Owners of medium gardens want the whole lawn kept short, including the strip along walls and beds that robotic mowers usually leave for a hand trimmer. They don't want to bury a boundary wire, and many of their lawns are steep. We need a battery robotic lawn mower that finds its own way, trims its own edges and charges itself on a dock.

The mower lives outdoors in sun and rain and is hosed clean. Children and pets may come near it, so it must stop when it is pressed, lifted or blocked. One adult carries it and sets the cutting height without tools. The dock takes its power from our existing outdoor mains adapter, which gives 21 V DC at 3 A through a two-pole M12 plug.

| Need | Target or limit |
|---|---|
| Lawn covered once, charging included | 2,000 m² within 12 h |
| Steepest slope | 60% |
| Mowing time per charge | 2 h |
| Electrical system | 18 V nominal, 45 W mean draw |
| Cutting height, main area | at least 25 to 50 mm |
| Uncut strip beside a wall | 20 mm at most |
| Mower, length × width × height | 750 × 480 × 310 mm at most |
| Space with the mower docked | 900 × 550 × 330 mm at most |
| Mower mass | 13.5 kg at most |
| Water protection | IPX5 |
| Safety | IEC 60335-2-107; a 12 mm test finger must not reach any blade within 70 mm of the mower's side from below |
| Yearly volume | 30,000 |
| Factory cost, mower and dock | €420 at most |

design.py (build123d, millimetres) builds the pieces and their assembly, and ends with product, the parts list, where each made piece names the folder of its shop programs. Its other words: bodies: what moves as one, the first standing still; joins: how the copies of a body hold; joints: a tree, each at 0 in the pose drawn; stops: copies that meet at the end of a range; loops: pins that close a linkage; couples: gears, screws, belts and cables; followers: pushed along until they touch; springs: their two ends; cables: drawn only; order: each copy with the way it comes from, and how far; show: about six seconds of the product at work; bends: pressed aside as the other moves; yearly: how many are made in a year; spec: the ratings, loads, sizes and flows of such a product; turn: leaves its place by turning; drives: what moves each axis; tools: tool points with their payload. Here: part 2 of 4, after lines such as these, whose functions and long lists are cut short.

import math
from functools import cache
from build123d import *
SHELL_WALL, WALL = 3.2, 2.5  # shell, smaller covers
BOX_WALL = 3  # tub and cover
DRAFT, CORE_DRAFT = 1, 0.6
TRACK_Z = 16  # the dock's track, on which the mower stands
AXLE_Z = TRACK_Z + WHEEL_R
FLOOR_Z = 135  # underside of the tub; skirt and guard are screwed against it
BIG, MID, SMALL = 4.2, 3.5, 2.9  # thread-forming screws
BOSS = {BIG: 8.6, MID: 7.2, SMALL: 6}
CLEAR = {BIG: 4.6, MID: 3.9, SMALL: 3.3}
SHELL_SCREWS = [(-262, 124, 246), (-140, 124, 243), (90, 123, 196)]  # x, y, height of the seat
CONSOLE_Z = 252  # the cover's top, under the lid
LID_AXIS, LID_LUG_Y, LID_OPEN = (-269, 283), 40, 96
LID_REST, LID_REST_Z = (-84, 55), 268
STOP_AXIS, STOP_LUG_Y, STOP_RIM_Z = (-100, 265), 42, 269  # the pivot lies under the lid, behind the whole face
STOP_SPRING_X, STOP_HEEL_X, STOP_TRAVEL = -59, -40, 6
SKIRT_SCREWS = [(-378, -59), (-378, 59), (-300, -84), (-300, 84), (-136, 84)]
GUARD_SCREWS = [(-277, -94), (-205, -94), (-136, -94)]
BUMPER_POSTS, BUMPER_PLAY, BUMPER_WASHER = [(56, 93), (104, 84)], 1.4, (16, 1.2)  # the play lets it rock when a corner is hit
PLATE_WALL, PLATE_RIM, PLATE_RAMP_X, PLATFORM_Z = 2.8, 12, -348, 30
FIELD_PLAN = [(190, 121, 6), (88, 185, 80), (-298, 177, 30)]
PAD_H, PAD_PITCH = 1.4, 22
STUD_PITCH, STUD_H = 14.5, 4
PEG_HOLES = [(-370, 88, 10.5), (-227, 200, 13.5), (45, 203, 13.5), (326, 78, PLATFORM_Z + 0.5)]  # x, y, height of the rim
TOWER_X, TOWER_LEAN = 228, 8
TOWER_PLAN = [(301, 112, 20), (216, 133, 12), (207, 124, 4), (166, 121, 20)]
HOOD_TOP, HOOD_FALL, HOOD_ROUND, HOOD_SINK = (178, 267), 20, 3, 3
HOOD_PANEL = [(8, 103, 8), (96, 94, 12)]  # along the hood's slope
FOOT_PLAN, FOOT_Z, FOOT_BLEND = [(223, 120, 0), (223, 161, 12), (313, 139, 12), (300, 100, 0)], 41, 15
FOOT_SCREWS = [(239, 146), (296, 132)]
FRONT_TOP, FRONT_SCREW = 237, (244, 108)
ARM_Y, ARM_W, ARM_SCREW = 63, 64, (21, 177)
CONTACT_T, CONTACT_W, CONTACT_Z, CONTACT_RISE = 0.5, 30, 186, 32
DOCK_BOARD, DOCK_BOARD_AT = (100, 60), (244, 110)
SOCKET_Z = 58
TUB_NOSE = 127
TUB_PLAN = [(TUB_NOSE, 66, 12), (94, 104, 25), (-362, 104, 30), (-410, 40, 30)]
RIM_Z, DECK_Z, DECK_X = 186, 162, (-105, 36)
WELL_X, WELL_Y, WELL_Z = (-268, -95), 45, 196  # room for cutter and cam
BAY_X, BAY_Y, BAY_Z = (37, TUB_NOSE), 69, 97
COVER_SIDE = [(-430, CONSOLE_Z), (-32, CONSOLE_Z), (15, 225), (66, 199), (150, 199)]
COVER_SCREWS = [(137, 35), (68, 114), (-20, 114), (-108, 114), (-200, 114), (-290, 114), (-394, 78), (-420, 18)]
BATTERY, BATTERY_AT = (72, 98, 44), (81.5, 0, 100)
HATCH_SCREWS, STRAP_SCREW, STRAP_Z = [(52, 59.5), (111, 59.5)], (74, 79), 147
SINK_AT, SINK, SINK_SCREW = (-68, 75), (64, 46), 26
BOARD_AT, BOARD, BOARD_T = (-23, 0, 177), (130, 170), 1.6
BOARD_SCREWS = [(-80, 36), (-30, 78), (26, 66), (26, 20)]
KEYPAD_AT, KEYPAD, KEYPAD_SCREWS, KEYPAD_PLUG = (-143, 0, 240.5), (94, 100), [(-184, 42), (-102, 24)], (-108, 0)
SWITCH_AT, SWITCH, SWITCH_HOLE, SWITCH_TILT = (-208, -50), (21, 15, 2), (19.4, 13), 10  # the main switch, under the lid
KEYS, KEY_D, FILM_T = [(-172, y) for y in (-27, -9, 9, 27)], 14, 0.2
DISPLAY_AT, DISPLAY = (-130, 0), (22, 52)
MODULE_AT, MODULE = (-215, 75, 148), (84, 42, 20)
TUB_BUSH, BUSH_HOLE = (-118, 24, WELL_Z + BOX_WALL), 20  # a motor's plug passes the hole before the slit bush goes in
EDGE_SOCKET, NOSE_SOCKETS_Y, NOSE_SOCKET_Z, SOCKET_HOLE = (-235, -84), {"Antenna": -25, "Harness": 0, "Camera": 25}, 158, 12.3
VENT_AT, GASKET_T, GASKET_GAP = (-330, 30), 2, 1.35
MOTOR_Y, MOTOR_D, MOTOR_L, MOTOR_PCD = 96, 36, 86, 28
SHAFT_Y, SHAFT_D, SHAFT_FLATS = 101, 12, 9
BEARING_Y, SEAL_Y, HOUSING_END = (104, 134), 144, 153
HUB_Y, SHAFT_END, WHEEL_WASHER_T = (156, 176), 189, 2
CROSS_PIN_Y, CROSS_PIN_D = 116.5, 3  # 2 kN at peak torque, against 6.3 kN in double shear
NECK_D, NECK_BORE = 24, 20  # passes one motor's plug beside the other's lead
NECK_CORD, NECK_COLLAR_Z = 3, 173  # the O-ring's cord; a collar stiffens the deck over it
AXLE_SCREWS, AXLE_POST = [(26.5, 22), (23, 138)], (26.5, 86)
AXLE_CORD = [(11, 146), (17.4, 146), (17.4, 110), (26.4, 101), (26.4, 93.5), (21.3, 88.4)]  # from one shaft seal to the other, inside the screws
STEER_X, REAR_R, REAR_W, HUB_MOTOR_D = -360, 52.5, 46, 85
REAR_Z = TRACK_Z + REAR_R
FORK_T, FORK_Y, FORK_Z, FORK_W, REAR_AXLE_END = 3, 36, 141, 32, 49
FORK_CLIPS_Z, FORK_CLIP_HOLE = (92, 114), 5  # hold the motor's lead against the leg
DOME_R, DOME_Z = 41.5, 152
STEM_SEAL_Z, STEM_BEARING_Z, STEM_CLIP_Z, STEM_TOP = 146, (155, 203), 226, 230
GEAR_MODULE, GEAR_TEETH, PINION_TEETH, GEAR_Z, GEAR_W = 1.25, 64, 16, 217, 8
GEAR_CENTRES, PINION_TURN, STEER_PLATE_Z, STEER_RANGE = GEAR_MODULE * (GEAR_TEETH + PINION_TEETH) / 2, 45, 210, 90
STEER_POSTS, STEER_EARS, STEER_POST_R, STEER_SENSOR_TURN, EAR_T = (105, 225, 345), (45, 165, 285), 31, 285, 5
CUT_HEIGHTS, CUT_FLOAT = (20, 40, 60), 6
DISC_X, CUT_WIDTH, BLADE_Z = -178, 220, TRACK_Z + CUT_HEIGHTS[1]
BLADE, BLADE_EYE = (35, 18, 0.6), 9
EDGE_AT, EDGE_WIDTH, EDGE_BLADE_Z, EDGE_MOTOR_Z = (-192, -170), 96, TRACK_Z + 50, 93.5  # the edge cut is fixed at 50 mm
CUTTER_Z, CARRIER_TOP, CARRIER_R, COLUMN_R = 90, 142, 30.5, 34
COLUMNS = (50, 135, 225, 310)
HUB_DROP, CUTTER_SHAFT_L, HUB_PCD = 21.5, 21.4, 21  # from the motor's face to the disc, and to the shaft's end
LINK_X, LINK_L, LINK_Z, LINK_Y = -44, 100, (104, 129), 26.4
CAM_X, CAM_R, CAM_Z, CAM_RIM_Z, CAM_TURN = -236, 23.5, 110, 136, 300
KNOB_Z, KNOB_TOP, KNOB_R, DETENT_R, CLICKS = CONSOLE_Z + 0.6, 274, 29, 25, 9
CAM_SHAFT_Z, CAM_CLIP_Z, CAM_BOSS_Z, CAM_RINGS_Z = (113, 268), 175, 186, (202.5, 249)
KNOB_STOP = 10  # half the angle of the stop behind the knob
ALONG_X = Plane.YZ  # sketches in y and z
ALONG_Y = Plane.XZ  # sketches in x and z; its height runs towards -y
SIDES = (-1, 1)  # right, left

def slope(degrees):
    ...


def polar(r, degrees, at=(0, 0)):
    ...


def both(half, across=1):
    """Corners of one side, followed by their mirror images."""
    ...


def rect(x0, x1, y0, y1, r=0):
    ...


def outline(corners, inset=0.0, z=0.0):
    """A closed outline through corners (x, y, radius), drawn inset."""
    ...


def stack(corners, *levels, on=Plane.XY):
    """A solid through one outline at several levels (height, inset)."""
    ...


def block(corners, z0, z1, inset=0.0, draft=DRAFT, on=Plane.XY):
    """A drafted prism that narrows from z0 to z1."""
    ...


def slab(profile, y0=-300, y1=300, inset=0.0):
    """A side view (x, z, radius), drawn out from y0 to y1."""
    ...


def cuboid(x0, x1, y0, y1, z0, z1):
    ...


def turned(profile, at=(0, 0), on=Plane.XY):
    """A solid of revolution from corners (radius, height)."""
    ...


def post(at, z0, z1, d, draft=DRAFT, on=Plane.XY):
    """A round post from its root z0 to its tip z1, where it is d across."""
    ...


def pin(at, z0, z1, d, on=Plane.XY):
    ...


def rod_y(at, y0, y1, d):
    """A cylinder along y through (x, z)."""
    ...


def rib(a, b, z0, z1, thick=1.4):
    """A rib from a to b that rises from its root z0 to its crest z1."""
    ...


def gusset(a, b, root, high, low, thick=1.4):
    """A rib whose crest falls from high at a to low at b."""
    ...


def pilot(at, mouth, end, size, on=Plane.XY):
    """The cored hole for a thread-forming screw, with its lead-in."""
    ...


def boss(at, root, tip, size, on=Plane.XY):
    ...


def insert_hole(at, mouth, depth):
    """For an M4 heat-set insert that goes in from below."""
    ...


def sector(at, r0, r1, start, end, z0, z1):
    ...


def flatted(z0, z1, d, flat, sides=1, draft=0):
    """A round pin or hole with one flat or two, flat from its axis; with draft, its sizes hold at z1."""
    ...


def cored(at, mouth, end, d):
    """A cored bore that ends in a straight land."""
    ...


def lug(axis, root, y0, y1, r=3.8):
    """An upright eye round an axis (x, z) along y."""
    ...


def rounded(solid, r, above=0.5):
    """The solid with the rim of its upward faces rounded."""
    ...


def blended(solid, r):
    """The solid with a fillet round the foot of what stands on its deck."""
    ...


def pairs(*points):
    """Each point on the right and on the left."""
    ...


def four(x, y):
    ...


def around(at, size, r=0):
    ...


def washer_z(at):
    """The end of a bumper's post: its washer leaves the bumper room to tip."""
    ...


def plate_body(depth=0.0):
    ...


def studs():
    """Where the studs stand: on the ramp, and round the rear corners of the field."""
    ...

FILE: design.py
def make_dock_plate():
    feet = pairs(*FOOT_SCREWS, FRONT_SCREW)
    with BuildPart() as room:
        add(plate_body(PLATE_WALL))
        ribs = [rib((x, -245), (x, 245), 32, -4, 1.5) for x in (-315, -255, -175, -95, -15, 75, 150, 220, 275)]
        add(ribs + [rib((-340, y), (350, y), 32, -4, 1.5) for y in (-165, -98, -20, 20, 98, 165)], mode=Mode.SUBTRACT)
        add([post(p, 35, -4, 29.5) for p in pairs(*PEG_HOLES)] + [boss(p, 32, PLATFORM_Z - 14, BIG) for p in feet], mode=Mode.SUBTRACT)
    with BuildSketch(Plane.XY.offset(TRACK_Z - PAD_H)) as pads:
        add(Face(outline(both(FIELD_PLAN), 1)))
        for side in SIDES:
            with Locations([Location((-500 + k * PAD_PITCH * math.sqrt(2), 0), 45 * side) for k in range(23)]):
                Rectangle(280, 3.6, align=(Align.MIN, Align.CENTER), mode=Mode.SUBTRACT)
        Rectangle(800, 6, mode=Mode.SUBTRACT)
    with BuildPart() as plate:
        add(plate_body())
        add([post(p, 1, p[2], 30) for p in pairs(*PEG_HOLES)])
        add(room.part, mode=Mode.SUBTRACT)
        extrude([f for f in pads.sketch.faces() if f.area > 60], amount=PAD_H, dir=(0, 0, 1))
        add([post(p, p[2] - 1.5, p[2] + STUD_H, 3.8, 6) for p in studs()])
        add([post(p, p[2] + 2, PLATE_WALL, 24.5, 1) + pin(p, -1, 5, 12) for p in pairs(*PEG_HOLES)], mode=Mode.SUBTRACT)
        add([pilot(p, PLATFORM_Z, PLATFORM_Z - 15, BIG) for p in feet], mode=Mode.SUBTRACT)
    return plate.part


HOOD_PLANE = Plane((HOOD_TOP[0], 0, HOOD_TOP[1]), (1, 0, -slope(HOOD_FALL)), (slope(HOOD_FALL), 0, 1))
TOWER_SLOPE = TOWER_LEAN / (HOOD_TOP[1] - PLATFORM_Z)


def tower_body(depth=0.0):
    top = lambda x: (x, HOOD_TOP[1] - (x - HOOD_TOP[0]) * slope(HOOD_FALL))
    hood = slab([(140, 0), top(140), (*top(293.5), 24), (303, 60), (330, 60), (330, 0)], inset=depth)
    body = stack(both(TOWER_PLAN), (PLATFORM_Z - depth, depth - depth * TOWER_SLOPE), (HOOD_TOP[1] + 10, depth + TOWER_LEAN + 10 * TOWER_SLOPE))
    return (body if depth else rounded(body & slab([(140, 0), top(140), top(330), (330, 0)]), HOOD_ROUND)) & hood


def tower_mouth(more=0.0):
    return slab([(120, 5), (TOWER_X - 3.5, 5), (TOWER_X - 6, 215, 6), (120, 282)], inset=-more)


def socket_plane():
    return Plane((TOWER_PLAN[0][0] - (SOCKET_Z - PLATFORM_Z) * TOWER_SLOPE, 0, SOCKET_Z), (0, 1, 0), (1, 0, TOWER_SLOPE))


def socket_hole():
    return pin((0, SOCKET_Z), TOWER_PLAN[0][0] - 6, TOWER_PLAN[0][0] + 2, SOCKET_HOLE, ALONG_X)


def dock_foot(side, depth=0.0):
    """A foot, and the blend from it into the tower's side."""
    plan, top = [(x + 1.5, side * y, r) for x, y, r in FOOT_PLAN], FOOT_Z - depth - 0.1
    (x0, y0, r0), (x1, y1, _) = TOWER_PLAN[:2]
    wall = block(both([(x0, y0, r0), (2 * x1 - x0, 2 * y1 - y0, r0)]), PLATFORM_Z, 80, depth + 0.1, math.degrees(math.atan(TOWER_SLOPE)))
    apron = blended(wall + cuboid(80, 350, -200, 200, PLATFORM_Z, top), FOOT_BLEND + depth) & block(plan, top - 1, top + 25, depth + 2.2)
    return stack(plan, (PLATFORM_Z - depth, depth), (FOOT_Z - 2 - depth / 2, depth + 0.2), (FOOT_Z - depth, depth + 2)) + apron


def foot_recess(side, more=0.0):
    (a, b), r = [Vector(x, side * y) for x, y in FOOT_SCREWS], 8.8
    return block(rect(-r, abs(b - a) + r, -r, r, r - 0.1), FOOT_Z + 4, PLATFORM_Z + 3 - 2 * more, -more, 4, Plane(a, b - a))


def make_dock_tower():
    with BuildPart() as room:
        add(tower_body(3))
        add([dock_foot(side, WALL) - foot_recess(side, WALL) for side in SIDES])
        add(block(both(HOOD_PANEL), -HOOD_SINK - 3, 1, -1.5, -HOOD_FALL - 2, HOOD_PLANE), mode=Mode.SUBTRACT)
        add([rib((x, -60), (x, 60), 260, FRONT_TOP - 5, 1.5) for x in (TOWER_X - 1.2, TOWER_X + WALL + 1.2)], mode=Mode.SUBTRACT)  # hold the front's top
    with BuildPart() as tower:
        add(tower_body())
        add([dock_foot(side) for side in SIDES])
        add([room.part, tower_mouth(), *[foot_recess(side) for side in SIDES]], mode=Mode.SUBTRACT)
        add([pin(p, PLATFORM_Z - 1, FOOT_Z, CLEAR[BIG]) for p in pairs(*FOOT_SCREWS)], mode=Mode.SUBTRACT)
        add([block(both(HOOD_PANEL), -HOOD_SINK, 1, -0.2, -HOOD_FALL - 2, HOOD_PLANE), socket_hole()], mode=Mode.SUBTRACT)
    return tower.part


def make_hood_panel():
    with BuildPart() as panel:
        with BuildSketch():
            add(Face(outline(both(HOOD_PANEL))))
        extrude(amount=1.6)
        with BuildSketch(Plane.XY.offset(1.6)):  # frame of the badge
            with Locations((55, 0)):
                RectangleRounded(28, 132, 4)
                RectangleRounded(23, 127, 2, mode=Mode.SUBTRACT)
        extrude(amount=0.8)
    return panel.part


ARM_SCREWS = [(y + side * ARM_SCREW[0], ARM_SCREW[1]) for y in (-ARM_Y, ARM_Y) for side in SIDES]
CONTACT_STUDS = [(y, ARM_SCREW[1]) for y in (-ARM_Y, ARM_Y)]
DOCK_BOARD_SCREWS = [(y, DOCK_BOARD_AT[1] + z) for y, z in four(DOCK_BOARD[0] / 2 - 5, DOCK_BOARD[1] / 2 - 5)]


def front_body(depth=0.0):
    """The bulge in front of the board."""
    return stack(rect(-66, 66, 56, 156, 16), (TOWER_X + 2 + depth, depth - 2), (TOWER_X - 9 + depth, depth + 8), on=ALONG_X)


def make_dock_front():
    wide = lambda z: 125.8 - (z - PLATFORM_Z) * TOWER_SLOPE
    with BuildPart() as front:
        add(block(both([(wide(PLATFORM_Z), PLATFORM_Z, 0), (wide(FRONT_TOP), FRONT_TOP, 3)], 0), TOWER_X + WALL, TOWER_X, on=ALONG_X))
        add(front_body())
        add([block(rect(y - 0.8, y + 0.8, PLATFORM_Z + 8, FRONT_TOP - 12), TOWER_X + 10, TOWER_X + 1, 0, -0.6, ALONG_X) for y in (-104, 104)])
        add(front_body(WALL), mode=Mode.SUBTRACT)
        for x, y in pairs(FRONT_SCREW):  # slotted feet
            add(block(rect(y - 8, y + 8, PLATFORM_Z, PLATFORM_Z + WALL + 0.15), TOWER_X + WALL, x + 6, 0, CORE_DRAFT, ALONG_X))
            add(block(rect(y - 2.2, y + 2.2, PLATFORM_Z - 1, PLATFORM_Z + 4), x - 2.4, x + 7, 0, -CORE_DRAFT, ALONG_X), mode=Mode.SUBTRACT)
        add([boss(p, TOWER_X + 1, TOWER_X + 10, MID, ALONG_X) for p in ARM_SCREWS] + [boss(p, TOWER_X - 8, DOCK_BOARD_AT[0], SMALL, ALONG_X) for p in DOCK_BOARD_SCREWS])
        add([pilot(p, TOWER_X, TOWER_X + 11, MID, ALONG_X) for p in ARM_SCREWS] + [pilot(p, DOCK_BOARD_AT[0], TOWER_X - 6.5, SMALL, ALONG_X) for p in DOCK_BOARD_SCREWS], mode=Mode.SUBTRACT)
        add([pin(p, TOWER_X - 1, TOWER_X + 4, 3.3, ALONG_X) for p in CONTACT_STUDS], mode=Mode.SUBTRACT)
        with BuildSketch(ALONG_X.offset(TOWER_X)):  # fluting between the arms
            with Locations((0, 184)), GridLocations(6, 0, 9, 1):
                Rectangle(2, 36)
        extrude(amount=-0.8)
    return front.part


ARM_TOP = [(TOWER_X, 195), (172, 201.5, 26), (147, 223.2, 5), (139, 223.6)]
ARM_FLANGE_X = TOWER_X - WALL


def under_arm(more=0.0):
    return slab([(110, 140), (110, 220), (141, 220), (167, 193, 34), (ARM_FLANGE_X - 1, 186), (ARM_FLANGE_X - 1, 170.1), (260, 169.4), (260, 140)], inset=-more)


def arm_plan(tip):
    return both([(x, ARM_W / 2 + (170 - x) * slope(CORE_DRAFT)) for x in (260, tip)])


def arm_room(depth):
    return slab([(TOWER_X - 0.5, 150), (TOWER_X - 0.5, 195), *ARM_TOP[1:], (120, ARM_TOP[-1][1] + 1), (120, 150)], inset=depth) & block(arm_plan(120), 160, 230, depth, 0)


def make_dock_arm():
    with BuildPart() as arm:
        add(slab([(TOWER_X, 160), *ARM_TOP, (139, 160)]) & block(arm_plan(141), 165, 230, 0, 0))
        add(arm_room(2), mode=Mode.SUBTRACT)
        add(under_arm(), mode=Mode.SUBTRACT)
        add([pin((y * ARM_SCREW[0], ARM_SCREW[1]), TOWER_X - 5, TOWER_X + 1, CLEAR[MID] if y else 3.3, ALONG_X) for y in (-1, 0, 1)], mode=Mode.SUBTRACT)
    return arm.part


CONTACT_KNEE, CONTACT_TIP, CONTACT_TAB_Z, CONTACT_BEND = 177, 30, 172, 1.5  # the knee bears on the fin's ramp; the free tip stands 8 mm above the fin's nose


def make_dock_contact():
    """A leaf that hangs from its tab, as the docked fin holds it up; with the mower away it springs down by CONTACT_FREE."""
    root = ARM_FLANGE_X - CONTACT_T
    tip = polar(CONTACT_TIP, 180 - CONTACT_RISE, (CONTACT_KNEE, CONTACT_Z))
    lift = polar(CONTACT_T, 90 - CONTACT_RISE, tip)
    side = [(root, CONTACT_TAB_Z), (root, CONTACT_Z, CONTACT_BEND), (CONTACT_KNEE, CONTACT_Z, CONTACT_BEND + CONTACT_T), tip, lift,
            (CONTACT_KNEE + CONTACT_T * slope(CONTACT_RISE / 2), CONTACT_Z + CONTACT_T, CONTACT_BEND), (ARM_FLANGE_X, CONTACT_Z + CONTACT_T, CONTACT_BEND + CONTACT_T), (ARM_FLANGE_X, CONTACT_TAB_Z)]
    with BuildPart() as leaf:
        add(slab(side, -CONTACT_W / 2, CONTACT_W / 2))
        add(pin((0, ARM_SCREW[1]), root - 1, TOWER_X, 3.3, ALONG_X), mode=Mode.SUBTRACT)
    return leaf.part


# ================================================================ tub and cover
TUB_FLOOR, DECK_TOP = FLOOR_Z + BOX_WALL, DECK_Z + BOX_WALL
GROOVE_Z, RIM_OUT = RIM_Z - 3, -6.4
SINK_SCREWS = pairs(*[(SINK_AT[0] + side * SINK_SCREW, SINK_AT[1]) for side in SIDES])
SINK_WINDOW = (36, 34)
BRACKET_SCREWS = pairs((LINK_X - 1, 11), (LINK_X - 38, 11))
AXLE_POSTS = four(*AXLE_POST) + [(side * AXLE_POST[0], 0) for side in SIDES]  # the middle two draw the deck onto the neck's O-ring
EAR_SCREWS = [polar(STEER_POST_R, a, (STEER_X, 0)) for a in STEER_EARS]
MODULE_SCREWS = [(MODULE_AT[0] + x, MODULE_AT[1] + y) for x, y in ((-37, -15), (37, 15))]


def tub_body(depth=0.0):
    plan = both(TUB_PLAN)
    bay = block(rect(BAY_X[0] - 1, BAY_X[1], -BAY_Y, BAY_Y, 7), RIM_Z + depth, BAY_Z + depth, depth - depth * slope(DRAFT))
    body = block(plan, RIM_Z + depth, FLOOR_Z + depth, depth - depth * slope(DRAFT)) + (bay & block(plan, RIM_Z + depth, 80, depth - depth * slope(DRAFT)))
    return body.cut(slab([(DECK_X[0] - 1.5, 120), (DECK_X[0], DECK_Z, 3), (DECK_X[1] - 0.5, DECK_Z, 3), (DECK_X[1] + 0.3, 120)], inset=-depth) & cuboid(-200, 200, -200, 200, FLOOR_Z - 1, 200),
                    post((STEER_X, 0), FLOOR_Z - 1, DOME_Z + depth, 2 * (DOME_R + depth)))


def cutter_well(depth=0.0):
    return block(rect(*WELL_X, -WELL_Y, WELL_Y, 20), FLOOR_Z - 1 + 2 * depth / 3, WELL_Z + depth, -depth - 1)


EAR_PLAN = [(-5.6, -4.2, 5.4), (5, -10, 0), (5, 10, 0), (-5.6, 4.2, 5.4)]  # round a cover screw, towards the wall


def to_wall(at):
    """A frame at a screw outside the tub whose x points at the wall."""
    gap, wall, _ = outline(both(TUB_PLAN)).distance_to_with_closest_points(Vertex(at[0], at[1], 0))
    return Plane((at[0], at[1], 0), wall - Vector(at[:2])), gap


def nose_holes():
    return [pin((y, NOSE_SOCKET_Z), TUB_NOSE - 5, TUB_NOSE + 1, SOCKET_HOLE, ALONG_X) for y in NOSE_SOCKETS_Y.values()]


def make_tub():
    from_below = [(p, FLOOR_Z) for p in SKIRT_SCREWS + GUARD_SCREWS] + [(p, DECK_Z) for p in BRACKET_SCREWS]
    with BuildPart() as tub:
        add(tub_body())
        add(block(both(TUB_PLAN), RIM_Z, GROOVE_Z - WALL, RIM_OUT))  # rim
        for on, gap in map(to_wall, pairs(*COVER_SCREWS)):  # an ear and two gussets tie each cover screw's boss to rim and wall
            add(block(EAR_PLAN, RIM_Z, GROOVE_Z - WALL, on=on))
            add([on * gusset((gap + 1.5, side * 5), (0, side * 3), GROOVE_Z - 1, DECK_Z + 1, RIM_Z - 11, 1.6) for side in SIDES])
        add(tub_body(BOX_WALL), mode=Mode.SUBTRACT)
        add(cutter_well(BOX_WALL) - slab([(DECK_X[0], 100), (DECK_X[0], DECK_Z + 1), (0, DECK_Z + 1), (0, 100)]))
        add(cutter_well(), mode=Mode.SUBTRACT)
        add(block(both(TUB_PLAN), GROOVE_Z, RIM_Z + 1, -4.2, 0) - block(both(TUB_PLAN), GROOVE_Z - 1, RIM_Z + 2, 0.6, 0), mode=Mode.SUBTRACT)  # groove for the seal
        add(block(around(BATTERY_AT, BATTERY, 4), BAY_Z + 14, BAY_Z + 1, -2, -DRAFT))  # collar that locates the battery
        add(block(around(BATTERY_AT, BATTERY, 4), BAY_Z + 15, BAY_Z - 1, -0.15, -0.6), mode=Mode.SUBTRACT)
        # bosses
        add([boss(p, RIM_Z, RIM_Z - 12, BIG) for p in pairs(*COVER_SCREWS)] + [boss(p, z + 1, z + 14, BIG) for p, z in from_below]
            + [boss(p, DECK_Z + 1, AXLE_Z + 4, BIG) for p in AXLE_POSTS] + [boss(p, DECK_Z + 1, DECK_Z - 9, MID) for p in SINK_SCREWS]
            + [boss(p, DECK_Z + 1, BOARD_AT[2], SMALL) for p in pairs(*BOARD_SCREWS)] + [boss(p, FLOOR_Z + 1, MODULE_AT[2], SMALL) for p in MODULE_SCREWS]
            + [boss(p, FLOOR_Z + 1, STRAP_Z, MID) for p in pairs(STRAP_SCREW)] + [boss(p, DOME_Z + 1, DOME_Z - 8, MID) for p in EAR_SCREWS]
            + [post(p, BAY_Z + 1, BAY_Z + 12, 9.4) for p in pairs(*HATCH_SCREWS)] + [boss(p, FLOOR_Z + 1, FLOOR_Z + 10, MID) + pin(p, washer_z(p), FLOOR_Z + 1, BOSS[BIG]) for p in pairs(*BUMPER_POSTS)]
            + [post((CAM_X, 0), WELL_Z + 1, z, 13.4) for z in (CAM_BOSS_Z, WELL_Z + 10)] + [post((0, 0), DECK_Z + 1, NECK_COLLAR_Z, NECK_D + 5)])
        add([rib((x, side * (WELL_Y + 3)), (x, side * 102), FLOOR_Z + 1, FLOOR_Z + 8, 1.6) for x in (-160, -262) for side in SIDES])
        # holes
        add([pilot(p, RIM_Z, RIM_Z - 13, BIG) for p in pairs(*COVER_SCREWS)] + [pilot(p, z, z + 12, BIG) for p, z in from_below]
            + [pilot(p, AXLE_Z + 4, DECK_Z, BIG) for p in AXLE_POSTS] + [pilot(p, DECK_TOP, DECK_Z - 7, MID) for p in SINK_SCREWS]
            + [pilot(p, BOARD_AT[2], DECK_TOP, SMALL) for p in pairs(*BOARD_SCREWS)] + [pilot(p, MODULE_AT[2], TUB_FLOOR, SMALL) for p in MODULE_SCREWS]
            + [pilot(p, STRAP_Z, TUB_FLOOR - 0.5, MID) for p in pairs(STRAP_SCREW)] + [pilot(p, DOME_Z + BOX_WALL, DOME_Z - 6, MID) for p in EAR_SCREWS]
            + [insert_hole(p, BAY_Z, 9.5) for p in pairs(*HATCH_SCREWS)] + [pilot(p, washer_z(p), FLOOR_Z + 8, MID) for p in pairs(*BUMPER_POSTS)]
            + [pin(TUB_BUSH, WELL_Z - 1, TUB_BUSH[2] + 1, BUSH_HOLE), pin(EDGE_SOCKET, FLOOR_Z - 1, TUB_FLOOR + 1, SOCKET_HOLE), *nose_holes()]
            + [block(around(p, SINK_WINDOW, 4), DECK_Z - 1, DECK_TOP + 1, 0, 0) for p in pairs(SINK_AT)]
            + [cored((CAM_X, 0), CAM_BOSS_Z - 1, WELL_Z + 10.1, 8.15), pin((STEER_X, 0), DOME_Z - 1, DOME_Z + 4, 41.4), cored((0, 0), NECK_COLLAR_Z + 1, DECK_Z - 1, NECK_D + 0.4)], mode=Mode.SUBTRACT)
    return tub.part


def make_tub_seal():
    with BuildPart() as seal:
        add(stack(both(TUB_PLAN), (GROOVE_Z, -2.7), (GROOVE_Z + 1.9, -3.6), (GROOVE_Z + 3.8, -2.7)))
        add(stack(both(TUB_PLAN), (GROOVE_Z, -0.9), (GROOVE_Z + 1.9, 0), (GROOVE_Z + 3.8, -0.9)), mode=Mode.SUBTRACT)
    return seal.part


def cover_shape(depth=0.0):
    side = slab([(-430, 150), *COVER_SIDE, (150, 150)], inset=depth)
    return stack(both(TUB_PLAN), (RIM_Z - depth, depth), (233 - depth / 2, depth + 1), (CONSOLE_Z + 2, depth * 1.4 + 21)) & side


PLUNGER_AT = polar(DETENT_R, 180, (CAM_X, 0))

def make_cover():
    towers, knob = pairs(*SHELL_SCREWS), (CAM_X, 0)
    brace = [(LID_AXIS[0], CONSOLE_Z - 1), (LID_AXIS[0] + 22, CONSOLE_Z - 1), (LID_AXIS[0] + 3, LID_AXIS[1]), (LID_AXIS[0], LID_AXIS[1])]
    with BuildPart() as cover:
        add(cover_shape())
        add(block(both(TUB_PLAN), RIM_Z, RIM_Z + BOX_WALL, RIM_OUT, 0))
        add([block(EAR_PLAN, RIM_Z, RIM_Z + BOX_WALL, 0, 0, to_wall(p)[0]) for p in pairs(*COVER_SCREWS)])
        for p in towers:  # each carries the shell, and is boxed to the wall by a foot and two webs
            on, gap = to_wall(p)
            add([post(p, RIM_Z, p[2], 14), block([(0, -7), (gap + 2, -15), (gap + 2, 15), (0, 7)], RIM_Z, RIM_Z + BOX_WALL, 0, 0, on)])
            add([on * rib((1, side * 5.6), (gap + 4, side * 12), RIM_Z + 1, min(p[2] - 1, 230), 1.7) for side in SIDES])
        add(cover_shape(BOX_WALL), mode=Mode.SUBTRACT)
        add([boss(p, CONSOLE_Z - 1, KEYPAD_AT[2] + BOARD_T, SMALL) for p in pairs(*KEYPAD_SCREWS)] + [post(knob, KNOB_Z, CONSOLE_Z - 14, 13.4), post(PLUNGER_AT, CONSOLE_Z - 1, CONSOLE_Z - 14, 9.4)])
        add([lug(axis, CONSOLE_Z - 1, side * (y - 4), side * y) for axis, y in ((LID_AXIS, LID_LUG_Y), (STOP_AXIS, STOP_LUG_Y)) for side in SIDES])
        add([slab(brace) & rib((LID_AXIS[0], y), (LID_AXIS[0] + 25, y), CONSOLE_Z - 1, LID_AXIS[1], 2.4) for y in (2 - LID_LUG_Y, LID_LUG_Y - 2)])  # the open lid leans on its lugs
        add(rib((STOP_HEEL_X - 2, -95), (STOP_HEEL_X - 2, 95), CONSOLE_Z - 1, CONSOLE_Z - 8, 1.8) & cover_shape(1))  # bears a blow on the stop button
        add([post(p, CONSOLE_Z - 1, LID_REST_Z, 9.4) for p in pairs(LID_REST)] + [post((STOP_SPRING_X, 0), CONSOLE_Z - 1, CONSOLE_Z + 4, 4.2)])
        add(sector(knob, KNOB_R + 0.6, KNOB_R + 4, 180 - KNOB_STOP, 180 + KNOB_STOP, CONSOLE_Z - 1, CONSOLE_Z + 3))  # the knob's stop
        add([pin(p, RIM_Z - 1, RIM_Z + 4, CLEAR[BIG]) for p in pairs(*COVER_SCREWS)] + [post(p, RIM_Z - 1, p[2] - WALL, 9) + pin(p, p[2] - 4, p[2] + 1, CLEAR[BIG]) for p in towers]
            + [pilot(p, KEYPAD_AT[2] + BOARD_T, CONSOLE_Z - 1.2, SMALL) for p in pairs(*KEYPAD_SCREWS)] + [block(around(SWITCH_AT, SWITCH_HOLE), CONSOLE_Z - 4, CONSOLE_Z + 1, 0, 0)]
            + [pin(p, CONSOLE_Z - 4, CONSOLE_Z + 1, KEY_D) for p in KEYS] + [pin(VENT_AT, CONSOLE_Z - 4, CONSOLE_Z + 1, 4), block(around(DISPLAY_AT, DISPLAY, 2), CONSOLE_Z - 4, CONSOLE_Z + 1, 0, 0)]
            + [pin(p, LID_REST_Z - 3, LID_REST_Z + 1, 6.1) + post(p, LID_REST_Z, CONSOLE_Z, 4.3, CORE_DRAFT) for p in pairs(LID_REST)]
            + [cored(knob, CONSOLE_Z - 15, KNOB_Z + 0.1, 8.15), cored(PLUNGER_AT, CONSOLE_Z + 1, KNOB_Z - 12.3, 5.08), rod_y(LID_AXIS, -45, 45, 2.96), rod_y(STOP_AXIS, -45, 45, 2.96)], mode=Mode.SUBTRACT)
        with BuildSketch(Plane.XY.offset(CONSOLE_Z)):  # a tick for each cut height
            with Locations(knob), PolarLocations(KNOB_R + 7, CLICKS, -CAM_TURN / 2, CAM_TURN, endpoint=True):
                Rectangle(4, 1.2)
        extrude(amount=-0.5, mode=Mode.SUBTRACT)
    return cover.part


KEYPAD_FILM = rect(-192, -110, -38.5, 38.5, 5)


def make_keypad_film():
    with BuildPart() as film:
        add(block(KEYPAD_FILM, 0, FILM_T, 0, 0))
    return film.part


HATCH_TOP, HATCH_FOOT, HATCH_PLAN = BAY_Z - GASKET_GAP, BAY_Z - 14, around(BATTERY_AT, (87, 134), 7)
HATCH_GASKET = (around(BATTERY_AT, (82, 110), 6), around(BATTERY_AT, (BATTERY[0] + 2, BATTERY[1] + 3), 3))


def make_hatch():
    with BuildPart() as hatch:
        add(block(HATCH_PLAN, HATCH_TOP, HATCH_TOP - WALL))
        add([block(around((x, y + math.copysign(1.2, y)), (12, 10.4), 2), HATCH_TOP - 1, BAY_Z) for x, y in pairs(*HATCH_SCREWS)])  # pads that limit the gasket's squeeze
        add([rib((BATTERY_AT[0] - 33, y), (BATTERY_AT[0] + 33, y), HATCH_TOP - 1, BATTERY_AT[2], 1.6) for y in (-42, -14, 14, 42)])
        add(block(HATCH_GASKET[0], HATCH_TOP - 1, HATCH_FOOT, 0.6, 0.6) - block(HATCH_GASKET[0], HATCH_TOP, HATCH_FOOT - 1, 2.8, -0.6))  # frame that keeps it flat on its gasket
        add([pin(p, HATCH_TOP - 4, BAY_Z + 1, 4.4) for p in pairs(*HATCH_SCREWS)], mode=Mode.SUBTRACT)
    return hatch.part


def gasket(outside, *holes):
    """Cut from closed-cell foam; it is squeezed by a third."""
    with BuildPart() as sheet:
        with BuildSketch():
            add(Face(outline(outside)))
            add([Face(outline(hole)) for hole in holes], mode=Mode.SUBTRACT)
        extrude(amount=GASKET_T)
    return sheet.part


def make_hatch_gasket():
    return gasket(*HATCH_GASKET)


SINK_GASKET = (around((0, 0), (SINK_WINDOW[0] + 7, SINK_WINDOW[1] + 7), 6), around((0, 0), SINK_WINDOW, 4))


def make_sink_gasket():
    return gasket(*SINK_GASKET)


SINK_TOP = BOARD_AT[2] - DECK_TOP - 0.8  # a thermal pad fills the rest


def make_heat_sink():
    with BuildPart() as sink:
        add(block(around((0, 0), SINK, 6), 0, 4, 0, 2))
        add(block(around((0, 0), (38, 36), 5), 3, SINK_TOP, 0, 3))
        add([block(SINK_GASKET[0], -1, GASKET_GAP, -0.8, 3), block(around((0, 0), (32, 30), 3), 1, SINK_TOP - 3, 0, 3)], mode=Mode.SUBTRACT)
        with GridLocations(0, 7, 1, 4):
            add(block(rect(-16, 16, -1.6, 1.6), SINK_TOP - 2, -18, 0, 2))
        with GridLocations(2 * SINK_SCREW, 0, 2, 1):
            add(post((0, 0), -1, 5, CLEAR[MID], 2), mode=Mode.SUBTRACT)
    return sink.part


STRAP_PLAN, STRAP_T = rect(-10, 10, -STRAP_SCREW[1] - 9, STRAP_SCREW[1] + 9, 4), 1.5


def make_battery_strap():
    with BuildPart() as strap:
        add(block(STRAP_PLAN, 0, STRAP_T, 0, 0))
        with Locations(pairs((0, STRAP_SCREW[1]))):
            Hole(CLEAR[MID] / 2)
    return strap.part


def board(size, holes, at=(0, 0), more=()):
    with BuildPart() as laminate:
        with BuildSketch():
            RectangleRounded(*size, 3)
        extrude(amount=BOARD_T)
        add([pin((p[0] - at[0], p[1] - at[1]), -1, 3, d) for p, d in [(p, 3.2) for p in holes] + list(more)], mode=Mode.SUBTRACT)
    return laminate.part


BOARD_WINDOW = 22  # the front motors' leads rise through it


def make_main_board():
    return board(BOARD, pairs(*BOARD_SCREWS), BOARD_AT, [((0, 0), BOARD_WINDOW)])


def make_keypad_board():
    return board(KEYPAD, pairs(*KEYPAD_SCREWS), KEYPAD_AT)


def make_dock_board():
    return board(DOCK_BOARD, DOCK_BOARD_SCREWS, (0, DOCK_BOARD_AT[1]))


# ================================================================ front drive
PLATE_R, PLATE_T, PLATE_EAR = 19.6, 2, (24, 3)
NECK_Z = DECK_Z - AXLE_Z - 0.75 * NECK_CORD


def axle_room():
    """Motor bay, slot for the motor plate, two bearing seats and the seal's seat."""
    (a, b), wide, seat = BEARING_Y, MOTOR_D / 2 + 0.4, 14
    steps = [(wide, MOTOR_Y - 0.1), (PLATE_R + 0.1, MOTOR_Y - 0.1), (PLATE_R + 0.1, MOTOR_Y + PLATE_T + 0.1), (17.6, MOTOR_Y + PLATE_T + 0.1), (17.4, a - 2.6), (12.4, a - 2), (12.4, a - 0.1),
             (seat, a - 0.1), (seat, a + 8.1), (12.8, a + 8.1), (12.8, b - 0.1), (seat, b - 0.1), (seat, b + 8.1), (10, b + 8.1), (10, SEAL_Y), (11, SEAL_Y), (11, SEAL_Y + 7.1),
             (8.5, SEAL_Y + 7.1), (8.5, HOUSING_END + 1), (0, HOUSING_END + 1)]
    return turned(both(steps[::-1], 1), on=ALONG_Y)


def along_cord(section, more=0.0):
    """A section drawn along the axle housing's sealing cord, and more past its ends."""
    start = (AXLE_CORD[0][0] - more, AXLE_CORD[0][1])
    with BuildPart() as strand:
        with BuildLine():
            FilletPolyline(both([start, *AXLE_CORD[1:]]), radius=3)
        with BuildSketch(Plane((*start, 0), z_dir=(1, 0, 0), x_dir=(0, 1, 0))):
            add(section)
        sweep()
    return strand.part


def axle_half(upper):
    outside = [(0, HOUSING_END), (13.4, HOUSING_END - 0.2), (13.8, SEAL_Y + 1), (16.4, SEAL_Y - 1), (16.4, BEARING_Y[0] + 1), (22, MOTOR_Y + 5), (22, MOTOR_Y - 3), (21.2, MOTOR_Y - 5)]
    screws, groove, neck = [p for at in AXLE_SCREWS for p in four(*at)], along_cord(Rectangle(2.6, 3), 1), NECK_D / 2
    with BuildPart() as half:
        add(turned(both(outside, 1), on=ALONG_Y) & cuboid(-40, 40, -160, 160, 0, 40))
        add(block(both([(31.5, 104, 8), (28, 146, 4), (12, 150, 0), (-12, 150, 0), (-28, 146, 4), (-31.5, 104, 8)]), 0, 4))
        if upper:
            add([boss(p, 1, 11, BIG) for p in screws])
            add(turned([(0, 8), (neck + 3.5, 8), (neck + 3, NECK_Z), (neck, NECK_Z), (neck - 0.1, NECK_Z + 5.5), (neck - 0.6, NECK_Z + 6), (0, NECK_Z + 6)]))  # neck for the leads
            add(turned([(0, 5), (neck + 0.6, 5), (neck + 0.2, NECK_Z - 4), (NECK_BORE / 2 + 0.2, NECK_Z - 2), (NECK_BORE / 2, NECK_Z + 7), (0, NECK_Z + 7)]), mode=Mode.SUBTRACT)
            add([groove, Rot(0, 0, 180) * groove], mode=Mode.SUBTRACT)
        add(axle_room(), mode=Mode.SUBTRACT)
        add([cuboid(-PLATE_EAR[0] - 0.1, PLATE_EAR[0] + 0.1, side * (MOTOR_Y - 0.1), side * (MOTOR_Y + PLATE_T + 0.1), -1, PLATE_EAR[1] + 0.05) for side in SIDES], mode=Mode.SUBTRACT)
        add([pilot(p, 0, 12, BIG) if upper else pin(p, -1, 5, CLEAR[BIG]) for p in screws] + [pin(p, -1, 5, CLEAR[BIG]) for p in AXLE_POSTS], mode=Mode.SUBTRACT)
        add([cuboid(side * 21, side * 26, y - 3.5, y + 3.5, PLATE_EAR[1] + 0.05, 5.5) for y in (-MOTOR_Y - 1, MOTOR_Y + 1) for side in SIDES])
    return half.part


def make_axle_housing_top():
    return axle_half(True)


def make_axle_housing_bottom():
    return axle_half(False)


def make_motor_plate():
    with BuildPart() as plate:
        with BuildSketch():
            Circle(PLATE_R)
            RectangleRounded(2 * PLATE_EAR[0], 2 * PLATE_EAR[1], 1)
            Circle(8.1, mode=Mode.SUBTRACT)
            with PolarLocations(MOTOR_PCD / 2, 4, 45):
                Circle(1.6, mode=Mode.SUBTRACT)
        extrude(amount=PLATE_T)
    return plate.part


SHAFT_STEPS = [y - SHAFT_Y for y in (BEARING_Y[0] + 8, BEARING_Y[1], *HUB_Y, SHAFT_END)]  # collar, flats, thread
SHAFT_COLLAR, SHAFT_SHOULDER, SHAFT_BORE = 20, (16, 1.5), 22  # the shoulders touch the inner rings only


def make_wheel_shaft():
    a, b, flats, thread, end = SHAFT_STEPS
    r, collar, shoulder, step = SHAFT_D / 2, SHAFT_COLLAR / 2, SHAFT_SHOULDER[0] / 2, SHAFT_SHOULDER[1]
    with BuildPart() as shaft:
        with BuildSketch(Plane.XZ):
            Polygon((4.5, 0), (r - 0.5, 0), (r, 0.5), (r, a), (shoulder, a), (shoulder, a + step), (collar, a + step), (collar, b - step), (shoulder, b - step), (shoulder, b), (r, b),
                    (r, thread - 0.5), (r - 0.5, thread), (4, thread), (4, end - 0.8), (3.2, end), (0, end), (0, SHAFT_BORE + 2.4), (4, SHAFT_BORE), (4, 0.5), align=None)
        revolve(axis=Axis.Z)
        add([cuboid(side * SHAFT_FLATS / 2, side * 10, -10, 10, flats, thread + 0.01) for side in SIDES], mode=Mode.SUBTRACT)
        add(pin((0, CROSS_PIN_Y - SHAFT_Y), -collar - 1, collar + 1, CROSS_PIN_D, ALONG_X), mode=Mode.SUBTRACT)
    return shaft.part


# ================================================================ steering, about its own axis
FORK_SIDE = [(FORK_W / 2, FORK_Z + 1, 0), (FORK_W / 2, FORK_Z - 13, 0), (12, REAR_Z - 12, 3), (4.15, REAR_Z - 12, 1.5), (4.15, REAR_Z + 5.05, 2)]
STEM_SPIGOT, STEM_BORE = 16, 12


def channel(y, top, foot, t):
    """The section of a U that opens downwards, bent at a radius of its thickness."""
    return both([(y - t, top - t, t), (y - t, foot, 0), (y, foot, 0), (y, top, 2 * t)], 0)


def make_fork():
    with BuildPart() as fork:
        add(block(channel(FORK_Y, FORK_Z, REAR_Z - 14, FORK_T), -FORK_W / 2, FORK_W / 2, 0, 0, ALONG_X))
        add(slab(both(FORK_SIDE, 0)), mode=Mode.INTERSECT)
        Hole((STEM_SPIGOT + 0.1) / 2, 400)
        add([rod_y((0, z), -FORK_Y - 1, FORK_Y + 1, FORK_CLIP_HOLE) for z in FORK_CLIPS_Z], mode=Mode.SUBTRACT)
    return fork.part


STEM_FLATS_Z, STEM_FLAT = STEM_BEARING_Z[1] + 8, 8.5


def make_steering_stem():
    foot, seat = FORK_Z - FORK_T, STEM_BEARING_Z[0]
    with BuildPart() as stem:
        with BuildSketch(Plane.XZ):
            Polygon((STEM_BORE / 2 + 1, foot), (STEM_SPIGOT / 2, foot), (STEM_SPIGOT / 2, FORK_Z), (11, FORK_Z), (11, seat - 0.8), (10.6, seat), (10, seat), (10, STEM_CLIP_Z), (9.5, STEM_CLIP_Z),
                    (9.5, STEM_CLIP_Z + 1.3), (10, STEM_CLIP_Z + 1.3), (10, STEM_TOP - 0.5), (9.5, STEM_TOP), (STEM_BORE / 2 + 1, STEM_TOP), (STEM_BORE / 2, STEM_TOP - 1),
                    (STEM_BORE / 2, foot + 1), align=None)
        revolve(axis=Axis.Z)
        add(cuboid(STEM_FLAT, 12, -10, 10, STEM_FLATS_Z, STEM_TOP), mode=Mode.SUBTRACT)
    return stem.part


STEER_FOOT_Z, STEER_SEAT = DOME_Z + BOX_WALL, 31.92  # the bearings' seats are milled after moulding


def make_steering_housing():
    (low, high), foot, grip = STEM_BEARING_Z, STEER_FOOT_Z, STEER_SEAT / 2
    with BuildPart() as housing:
        with BuildSketch(Plane.XZ):
            Polygon((18, STEM_SEAL_Z), (19.9, STEM_SEAL_Z), (20.4, STEM_SEAL_Z + 0.6), (20.52, foot + 1.5), (23.2, foot + 1.5), (23.2, foot), (26, foot), (26, foot + 3.5), (19.2, foot + 3.5),
                    (18.4, STEER_PLATE_Z), (16.4, STEER_PLATE_Z), (grip, STEER_PLATE_Z - 0.4), (grip, high), (14.4, high), (14.9, low + 7), (grip, low + 7), (grip, low + 0.5), (16.4, STEM_SEAL_Z + 7.5),
                    (17.4, STEM_SEAL_Z + 7.5), (17.5, STEM_SEAL_Z + 0.5), align=None)
        revolve(axis=Axis.Z)
        for turn in STEER_EARS + STEER_POSTS:
            with Locations(Rot(0, 0, turn)):
                add(block(rect(18.5, STEER_POST_R + 4.8, -5.2, 5.2, 5.1), foot, foot + EAR_T) - pin((0, 0), foot - 1, foot + 2, 50))
        for turn in STEER_POSTS:
            at = polar(STEER_POST_R, turn)
            add([boss(at, foot + 1, STEER_PLATE_Z, BIG), rib(polar(17.5, turn), at, foot + 2, STEER_PLATE_Z - 6, 1.6)])
            add([pilot(at, STEER_PLATE_Z, STEER_PLATE_Z - 16, BIG), post(at, foot - 1, STEER_PLATE_Z - 18.5, 4.2, 0.6)], mode=Mode.SUBTRACT)
        add([pin(polar(STEER_POST_R, turn), foot - 1, foot + EAR_T + 1, CLEAR[MID]) for turn in STEER_EARS], mode=Mode.SUBTRACT)
    return housing.part


PINION_AT, STEER_PEG_R, STEER_PEG, STEER_MOTOR_PCD = polar(GEAR_CENTRES, PINION_TURN), 21.5, (4, 11), 22
STEER_PLATE = [polar(39, 135) + (6,), polar(45, 215) + (8,), polar(43, 280) + (8,), polar(44, 345) + (8,), polar(25, 0, PINION_AT) + (8,), polar(25, 85, PINION_AT) + (8,)]
STEER_SLOT = [PINION_TURN + 180 + side * (STEER_RANGE + 9.5) for side in SIDES]  # the gear's peg meets its ends 2 degrees past the range
STEER_PLATE_HOLES = [((0, 0), 28), (PINION_AT, 12.1), *[(polar(STEER_POST_R, a), CLEAR[BIG]) for a in STEER_POSTS], *[(polar(STEER_MOTOR_PCD / 2, 90 * k, PINION_AT), 3.2) for k in range(4)]]


def steer_slot():
    with BuildSketch() as slot:
        SlotArc(Edge.make_circle(STEER_PEG_R, start_angle=STEER_SLOT[0], end_angle=STEER_SLOT[1]), 5.4)
    return slot.sketch


def make_steering_plate():
    with BuildPart() as plate:
        with BuildSketch():
            add(Face(outline(STEER_PLATE)))
            add(steer_slot(), mode=Mode.SUBTRACT)
        extrude(amount=PLATE_T)
        add([pin(at, -1, 3, d) for at, d in STEER_PLATE_HOLES], mode=Mode.SUBTRACT)
    return plate.part


def spur(teeth, turn, backlash=0.16):
    """The face of an involute gear, 20 degrees, with a tooth at turn."""
    pitch = GEAR_MODULE * teeth / 2
    base, tip, root = pitch * math.cos(math.radians(20)), pitch + GEAR_MODULE, pitch - 1.25 * GEAR_MODULE
    involute = lambda r: math.degrees(math.sqrt(max(r * r / base / base - 1, 0)) - math.acos(min(base / r, 1)))
    half = lambda r: 90 / teeth - math.degrees(backlash / 2 / pitch) + involute(pitch) - involute(r)
    start, edges = max(base, root), []
    for k in range(teeth):
        middle = turn + 360 * k / teeth
        rise, fall = ([polar(r, middle + way * half(r)) for r in (start, (start + tip) / 2, tip)] for way in (-1, 1))
        gap = [fall[0], *([polar(root, middle + half(root)), polar(root, middle + 360 / teeth - half(root))] if root < base else []), polar(start, middle + 360 / teeth - half(start))]
        edges += [Edge.make_three_point_arc(*rise), Edge.make_line(rise[2], fall[2]), Edge.make_three_point_arc(*fall[::-1]), *map(Edge.make_line, gap, gap[1:])]
    return Face(Wire(edges))


def make_steering_gear():
    web, magnet = GEAR_Z + GEAR_W - 3, polar(STEER_POST_R, STEER_SENSOR_TURN)
    with BuildPart() as gear:
        extrude(Pos(0, 0, GEAR_Z) * spur(GEAR_TEETH, PINION_TURN), GEAR_W, (0, 0, 1))
        add(post((0, 0), GEAR_Z - 1, web, 72), mode=Mode.SUBTRACT)
        add(turned([(0, STEER_PLATE_Z), (11.7, STEER_PLATE_Z), (12.8, STEER_PLATE_Z + 2), (13, STEM_CLIP_Z - 0.2), (0, STEM_CLIP_Z - 0.2)]))
        add([post(magnet, web + 1, GEAR_Z, 9), Rot(0, 0, PINION_TURN) * block(around((-STEER_PEG_R, 0), STEER_PEG, 1.9), STEER_PLATE_Z + 0.4, web + 1, 0, -DRAFT)])
        add([pin((0, 0), STEER_PLATE_Z - 1, STEM_FLATS_Z + 0.5, 20.5) + flatted(STEM_FLATS_Z, STEM_CLIP_Z + 0.1, 20.02, STEM_FLAT + 0.01, 1, CORE_DRAFT), pin(magnet, GEAR_Z - 1, GEAR_Z + 3, 6.1)], mode=Mode.SUBTRACT)
    return gear.part


def pinion_bore(z0, z1):
    return flatted(z0, z1, 6.05, 2.53)


def pinion_face():
    return spur(PINION_TEETH, PINION_TURN + 180 + 180 / PINION_TEETH)


def make_steering_pinion():
    with BuildPart() as pinion:
        extrude(pinion_face(), GEAR_W, (0, 0, 1))
        add(pinion_bore(-1, GEAR_W + 1), mode=Mode.SUBTRACT)
    return pinion.part


# ================================================================ cutters, each about its own axis
COLUMN_AT = [polar(COLUMN_R, a) for a in COLUMNS]
SHIELD_SCREWS = [polar(24, 90 * k) for k in range(4)]
CARRIER_FOOT, CARRIER_PIN_X = CUTTER_Z - 10, LINK_X - LINK_L - DISC_X
CUTTER_PCD, EDGE_PCD = 36, 28
FINGER_R, FINGER_TIP = 2.2, CAM_X + CAM_R - 8.5 - DISC_X
CAM_LEAD = (CUT_HEIGHTS[2] - CUT_HEIGHTS[0]) * 360 / CAM_TURN
FINGER_Z = CAM_RIM_Z + FINGER_R * math.hypot(1, CAM_LEAD / (2 * math.pi * (CAM_R - 3))) + 0.02


def seal_boss(z):
    """Under a motor's face at z: the boss for its shaft seal, and the bore through it."""
    return post((0, 0), z - 2, z - 10, 20.6), turned([(0, z - 11), (8.3, z - 11), (8.3, z - 10), (8, z - 9.6), (8, z - 3), (6.05, z - 3), (6.05, z + 1), (0, z + 1)])


def make_carrier():
    sleeve, bore = seal_boss(CUTTER_Z)
    finger = [(-FINGER_R, CARRIER_TOP), (-FINGER_R, FINGER_Z - FINGER_R, FINGER_R - 0.01), (FINGER_R, FINGER_Z - FINGER_R, FINGER_R - 0.01), (FINGER_R, CARRIER_TOP)]
    with BuildPart() as carrier:
        add(turned([(0, CUTTER_Z - 3), (CARRIER_R - 2, CUTTER_Z - 3), (CARRIER_R - 1, CARRIER_TOP - 6), (CARRIER_R + 0.6, CARRIER_TOP - 3), (CARRIER_R + 0.6, CARRIER_TOP), (0, CARRIER_TOP)]))
        add([sleeve, *[boss(p, CARRIER_TOP, CARRIER_TOP - 14, MID) for p in COLUMN_AT], *[boss(p, CUTTER_Z - 2, CARRIER_FOOT, MID) for p in SHIELD_SCREWS]])
        add([rib(polar(CARRIER_R - 4, a), p, CARRIER_TOP, CARRIER_TOP - 13, 2) for a, p in zip(COLUMNS, COLUMN_AT)])
        add([block(rect(10, CARRIER_PIN_X + 8, side * (LINK_Y - 4.6), side * (LINK_Y - 0.1)), CARRIER_TOP, LINK_Z[0] - 8, 0, 0.6) for side in SIDES])  # cheeks for the links
        add(block(finger, FINGER_TIP, -CARRIER_R + 3, 0, 0, ALONG_X))  # rests on the cam
        add(turned([(0, CUTTER_Z), (CARRIER_R - 4.8, CUTTER_Z), (CARRIER_R - 3.9, CARRIER_TOP - 1.5), (CARRIER_R - 1.3, CARRIER_TOP - 1.5), (CARRIER_R - 1.3, CARRIER_TOP + 1),
                    (0, CARRIER_TOP + 1)]), mode=Mode.SUBTRACT)
        add([bore, *[rod_y((CARRIER_PIN_X, z), -30, 30, 6.1) for z in LINK_Z], *[pin(polar(CUTTER_PCD / 2, 45 + 90 * k), CUTTER_Z - 4, CUTTER_Z + 1, 4.3) for k in range(4)],
             *[pilot(p, CARRIER_TOP, CARRIER_TOP - 12, MID) for p in COLUMN_AT], *[pilot(p, CARRIER_FOOT, CUTTER_Z - 1.5, MID) for p in SHIELD_SCREWS]], mode=Mode.SUBTRACT)
    return carrier.part


CAP_LEAD = (-6, -10)


def make_carrier_cap():
    with BuildPart() as cap:
        with BuildSketch():
            Circle(CARRIER_R + 0.6)
            with Locations(COLUMN_AT):
                Circle(5)
        extrude(amount=3)
        add(turned([(CARRIER_R - 6, 1), (CARRIER_R - 5.9, -3), (CARRIER_R - 4.4, -3), (CARRIER_R - 4.05, -2.4), (CARRIER_R - 4.05, 1)]))  # pilot, inside the O-ring
        add([pin(CAP_LEAD, -1, 4, BUSH_HOLE), *[pin(p, -1, 4, CLEAR[MID]) for p in COLUMN_AT]], mode=Mode.SUBTRACT)
    return cap.part


def make_shield():
    r, top = CUT_WIDTH / 2 + 6, BLADE_Z + 16
    with BuildPart() as shield:
        with BuildSketch(Plane.XZ):
            add(Face(outline([(18, CARRIER_FOOT), (41, CARRIER_FOOT, 6), (72, top, 20), (r - 1, top, 6), (r, BLADE_Z - 4), (r - 2.1, BLADE_Z - 4), (r - 3.2, top - 2.2, 4), (71.6, top - 2.2, 22),
                              (40.6, CARRIER_FOOT - 2.2, 4), (18, CARRIER_FOOT - 2.2)])))
        revolve(axis=Axis.Z)
        add([pin(p, CARRIER_FOOT - 4, CARRIER_FOOT + 1, CLEAR[MID]) for p in SHIELD_SCREWS], mode=Mode.SUBTRACT)
    return shield.part


def make_link():
    """From its pivot at the origin towards -x."""
    with BuildPart() as link:
        for side in SIDES:
            add(stack(rect(-LINK_L, 0, side * (LINK_Y + 0.3), side * (LINK_Y + 3.7)), (-5, 0.1), (0, 0), (5, 0.1)))
            add([turned([(0, -side * (LINK_Y + 0.1)), (6.6, -side * (LINK_Y + 0.2)), (6.6, -side * (LINK_Y + 7)), (0, -side * (LINK_Y + 7))], (x, 0), ALONG_Y) for x in (0, -LINK_L)])
        add(cuboid(-LINK_L + 17, -19, -LINK_Y - 1, LINK_Y + 1, -1.25, 1.25))
        add([rod_y((x, 0), -40, 40, 6.2) for x in (0, -LINK_L)], mode=Mode.SUBTRACT)
    return link.part


BRACKET_T, BRACKET_X, BRACKET_Y = 2, (LINK_X - 46, LINK_X + 9), LINK_Y - 0.2  # its foot reaches back to the wall of the cutter's well
BRACKET_LEG_X, BRACKET_HEEL_Z, BRACKET_KNEE_Z = LINK_X - 11, 151, 141  # the upper link swings under the heel
BRACKET_SIDE = [(BRACKET_X[0], DECK_Z + 1, 0), (BRACKET_X[0], BRACKET_HEEL_Z, 3), (BRACKET_LEG_X, BRACKET_KNEE_Z, 5), (BRACKET_LEG_X, LINK_Z[0] - 8, 5),
                (BRACKET_X[1], LINK_Z[0] - 8, 5), (BRACKET_X[1], DECK_Z + 1, 0)]


def make_link_bracket():
    with BuildPart() as bracket:
        add(block(channel(BRACKET_Y, DECK_Z, LINK_Z[0] - 10, BRACKET_T), *BRACKET_X, 0, 0, ALONG_X))
        add(slab(BRACKET_SIDE), mode=Mode.INTERSECT)
        add([rod_y((LINK_X, z), -30, 30, 6.1) for z in LINK_Z] + [pin(p, DECK_Z - 4, DECK_Z + 1, CLEAR[BIG]) for p in BRACKET_SCREWS], mode=Mode.SUBTRACT)
    return bracket.part


PIN_GRIP = 2 * (LINK_Y + 7) + 0.4
LINK_PIN = [(0, -PIN_GRIP - 3), (2.6, -PIN_GRIP - 3), (3, -PIN_GRIP - 2.6), (3, 0), (4.5, 0), (4.5, 1.6), (4.1, 2), (0, 2)]


def make_link_pin():
    with BuildPart() as headed:
        add(turned(LINK_PIN))
        add(turned(rect(2.5, 4, -PIN_GRIP - 0.75, -PIN_GRIP)), mode=Mode.SUBTRACT)  # for a DIN 6799 clip
    return headed.part


def make_height_cam():
    """A cup whose rim is a helix; the carrier's finger rests on it at +x."""
    reach = CAM_TURN / 2 + 15
    low = CAM_RIM_Z - CAM_LEAD * reach / 360
    edges = [Rot(0, 0, -reach) * Edge.make_helix(CAM_LEAD, CAM_LEAD * reach / 180, r, (0, 0, low)) for r in (CAM_R - 5, CAM_R + 2)]
    with BuildPart() as cam:
        add(post((0, 0), CAM_Z, CAM_Z + 52, 2 * CAM_R - 1, 0.6))
        add(post((0, 0), CAM_Z + 53, CAM_Z + 3, 2 * CAM_R - 7, 0.6), mode=Mode.SUBTRACT)
        add(Solid.extrude(Face.make_surface_from_curves(*edges), (0, 0, 60)), mode=Mode.SUBTRACT)
        add(sector((0, 0), CAM_R - 6, CAM_R + 3, reach - 0.5, 360 - reach + 0.5, low + 0.1, 180), mode=Mode.SUBTRACT)
        add(Rot(0, 0, reach - 0.7) * block(rect(CAM_R - 6, CAM_R + 3, 0, 3), low + 0.1, 180, 0, -DRAFT), mode=Mode.SUBTRACT)
        add(post((0, 0), CAM_Z + 1, CAM_SHAFT_Z[0] + 13, 13))
        add(flatted(CAM_SHAFT_Z[0] + 14, CAM_SHAFT_Z[0], 8.02, 3.01, 1, CORE_DRAFT) + pin((0, 0), CAM_Z - 1, CAM_Z + 4, 3.3), mode=Mode.SUBTRACT)
    return cam.part


CAM_FLATS = (14, 13)  # lengths of the flats under cam and knob


def make_height_shaft():
    low, high = CAM_SHAFT_Z
    with BuildPart() as shaft:
        with BuildSketch(Plane.XZ):
            Polygon((0, low), (3.6, low), (4, low + 0.4), (4, high - 0.4), (3.6, high), (0, high), align=None)
            add([Face(outline(rect(2.85, 5, z - 1, z + 1))) for z in CAM_RINGS_Z] + [Face(outline(rect(3, 5, CAM_CLIP_Z - 0.05, CAM_CLIP_Z + 0.75)))], mode=Mode.SUBTRACT)
        revolve(axis=Axis.Z)
        add([cuboid(3, 5, -5, 5, low, low + CAM_FLATS[0]), cuboid(3, 5, -5, 5, high - CAM_FLATS[1], high)], mode=Mode.SUBTRACT)
        add([turned([(0, z), (1.5, z), (1.5, z + way * 9), (1.25, z + way * 9), (1.25, z + way * 11), (0, z + way * 11.7)]) for z, way in ((low, 1), (high, -1))], mode=Mode.SUBTRACT)  # M3
    return shaft.part


def make_height_knob():
    seat, pointer = CAM_SHAFT_Z[1], 180 - CAM_TURN / 2 - KNOB_STOP
    with BuildPart() as knob:
        with BuildSketch(Plane.XZ):
            Polygon((0, KNOB_Z), (6.4, KNOB_Z), (6.7, KNOB_TOP - 2.2), (17.6, KNOB_TOP - 2.2), (18.4, KNOB_Z + 0.1), (KNOB_R, KNOB_Z + 0.1), (KNOB_R, KNOB_Z + 2.4), (20.8, KNOB_Z + 2.4),
                    (20, KNOB_TOP - 1), (19, KNOB_TOP), (4, KNOB_TOP), (3.9, seat + 2.5), (0, seat + 2.5), align=None)
        revolve(axis=Axis.Z)
        with PolarLocations(20, 12):  # grip
            add(post((0, 0), KNOB_Z + 1, KNOB_TOP - 2, 2, 2))
        add(sector((0, 0), KNOB_R - 1, KNOB_R + 4, -pointer, pointer, KNOB_Z + 0.1, KNOB_Z + 2.4))  # pointer and stop
        with PolarLocations(DETENT_R, CLICKS, 180 - CAM_TURN / 2, CAM_TURN, endpoint=True):
            add(pin((0, 0), KNOB_Z - 1, KNOB_Z + 3, 2.6), mode=Mode.SUBTRACT)
        add([pin((0, 0), KNOB_Z - 1, seat - CAM_FLATS[1] + 0.3, 8.5) + flatted(KNOB_Z, seat, 8.02, 3.01, 1, CORE_DRAFT), pin((0, 0), seat - 1, KNOB_TOP, 3.3)], mode=Mode.SUBTRACT)
    return knob.part


HUB_FLANGE, HUB_BOSS = (30, 5.5), (15, 10.5)  # diameter, height
HUB_SCREWS = [polar(HUB_PCD / 2, 90 + 120 * k) for k in range(3)]


def hub_bore(z0, z1):
    return flatted(z0, z1, 8.04, 3.02)


def make_disc_hub():
    with BuildPart() as hub:
        for d, high in (HUB_FLANGE, HUB_BOSS):
            Cylinder(d / 2, high, align=(Align.CENTER, Align.CENTER, Align.MIN))
        add(hub_bore(-1, 12), mode=Mode.SUBTRACT)
        with Locations(HUB_SCREWS):
            Hole(1.5)  # M3
    return hub.part


def blade_circle(width):
    """The radius on which the blades pivot, so that their corners sweep the width."""
    return round(math.sqrt(width ** 2 - BLADE[1] ** 2) / 2 - BLADE[0] + BLADE_EYE, 1)


DISC_T, SHOULDER = 2.5, (5.6, 1)
DISC_RISE, EDGE_RISE = CUTTER_Z - HUB_DROP - BLADE_Z - SHOULDER[1], EDGE_MOTOR_Z - HUB_DROP - EDGE_BLADE_Z - SHOULDER[1]
BLADE_INSERT, INSERT_HOLE, INSERT_LEAD = (6.3, 6), 6.15, 1  # diameter, and length under its flange; the lead-in clears the run-out of the screw's thread


def disc(section, pivots, count):
    """Its underside at the blades is z = 0; each blade's screw seats on a brass insert that ends flush with it."""
    with BuildPart() as plate:
        with BuildSketch(Plane.XZ):
            add(Face(outline(section)))
        revolve(axis=Axis.Z)
        with PolarLocations(pivots, count):
            add(post((0, 0), 1, BLADE_INSERT[1], 11))
            Hole(INSERT_HOLE / 2, 10)
        add([pin(p, -1, 20, 3.3) for p in HUB_SCREWS], mode=Mode.SUBTRACT)
    return plate.part
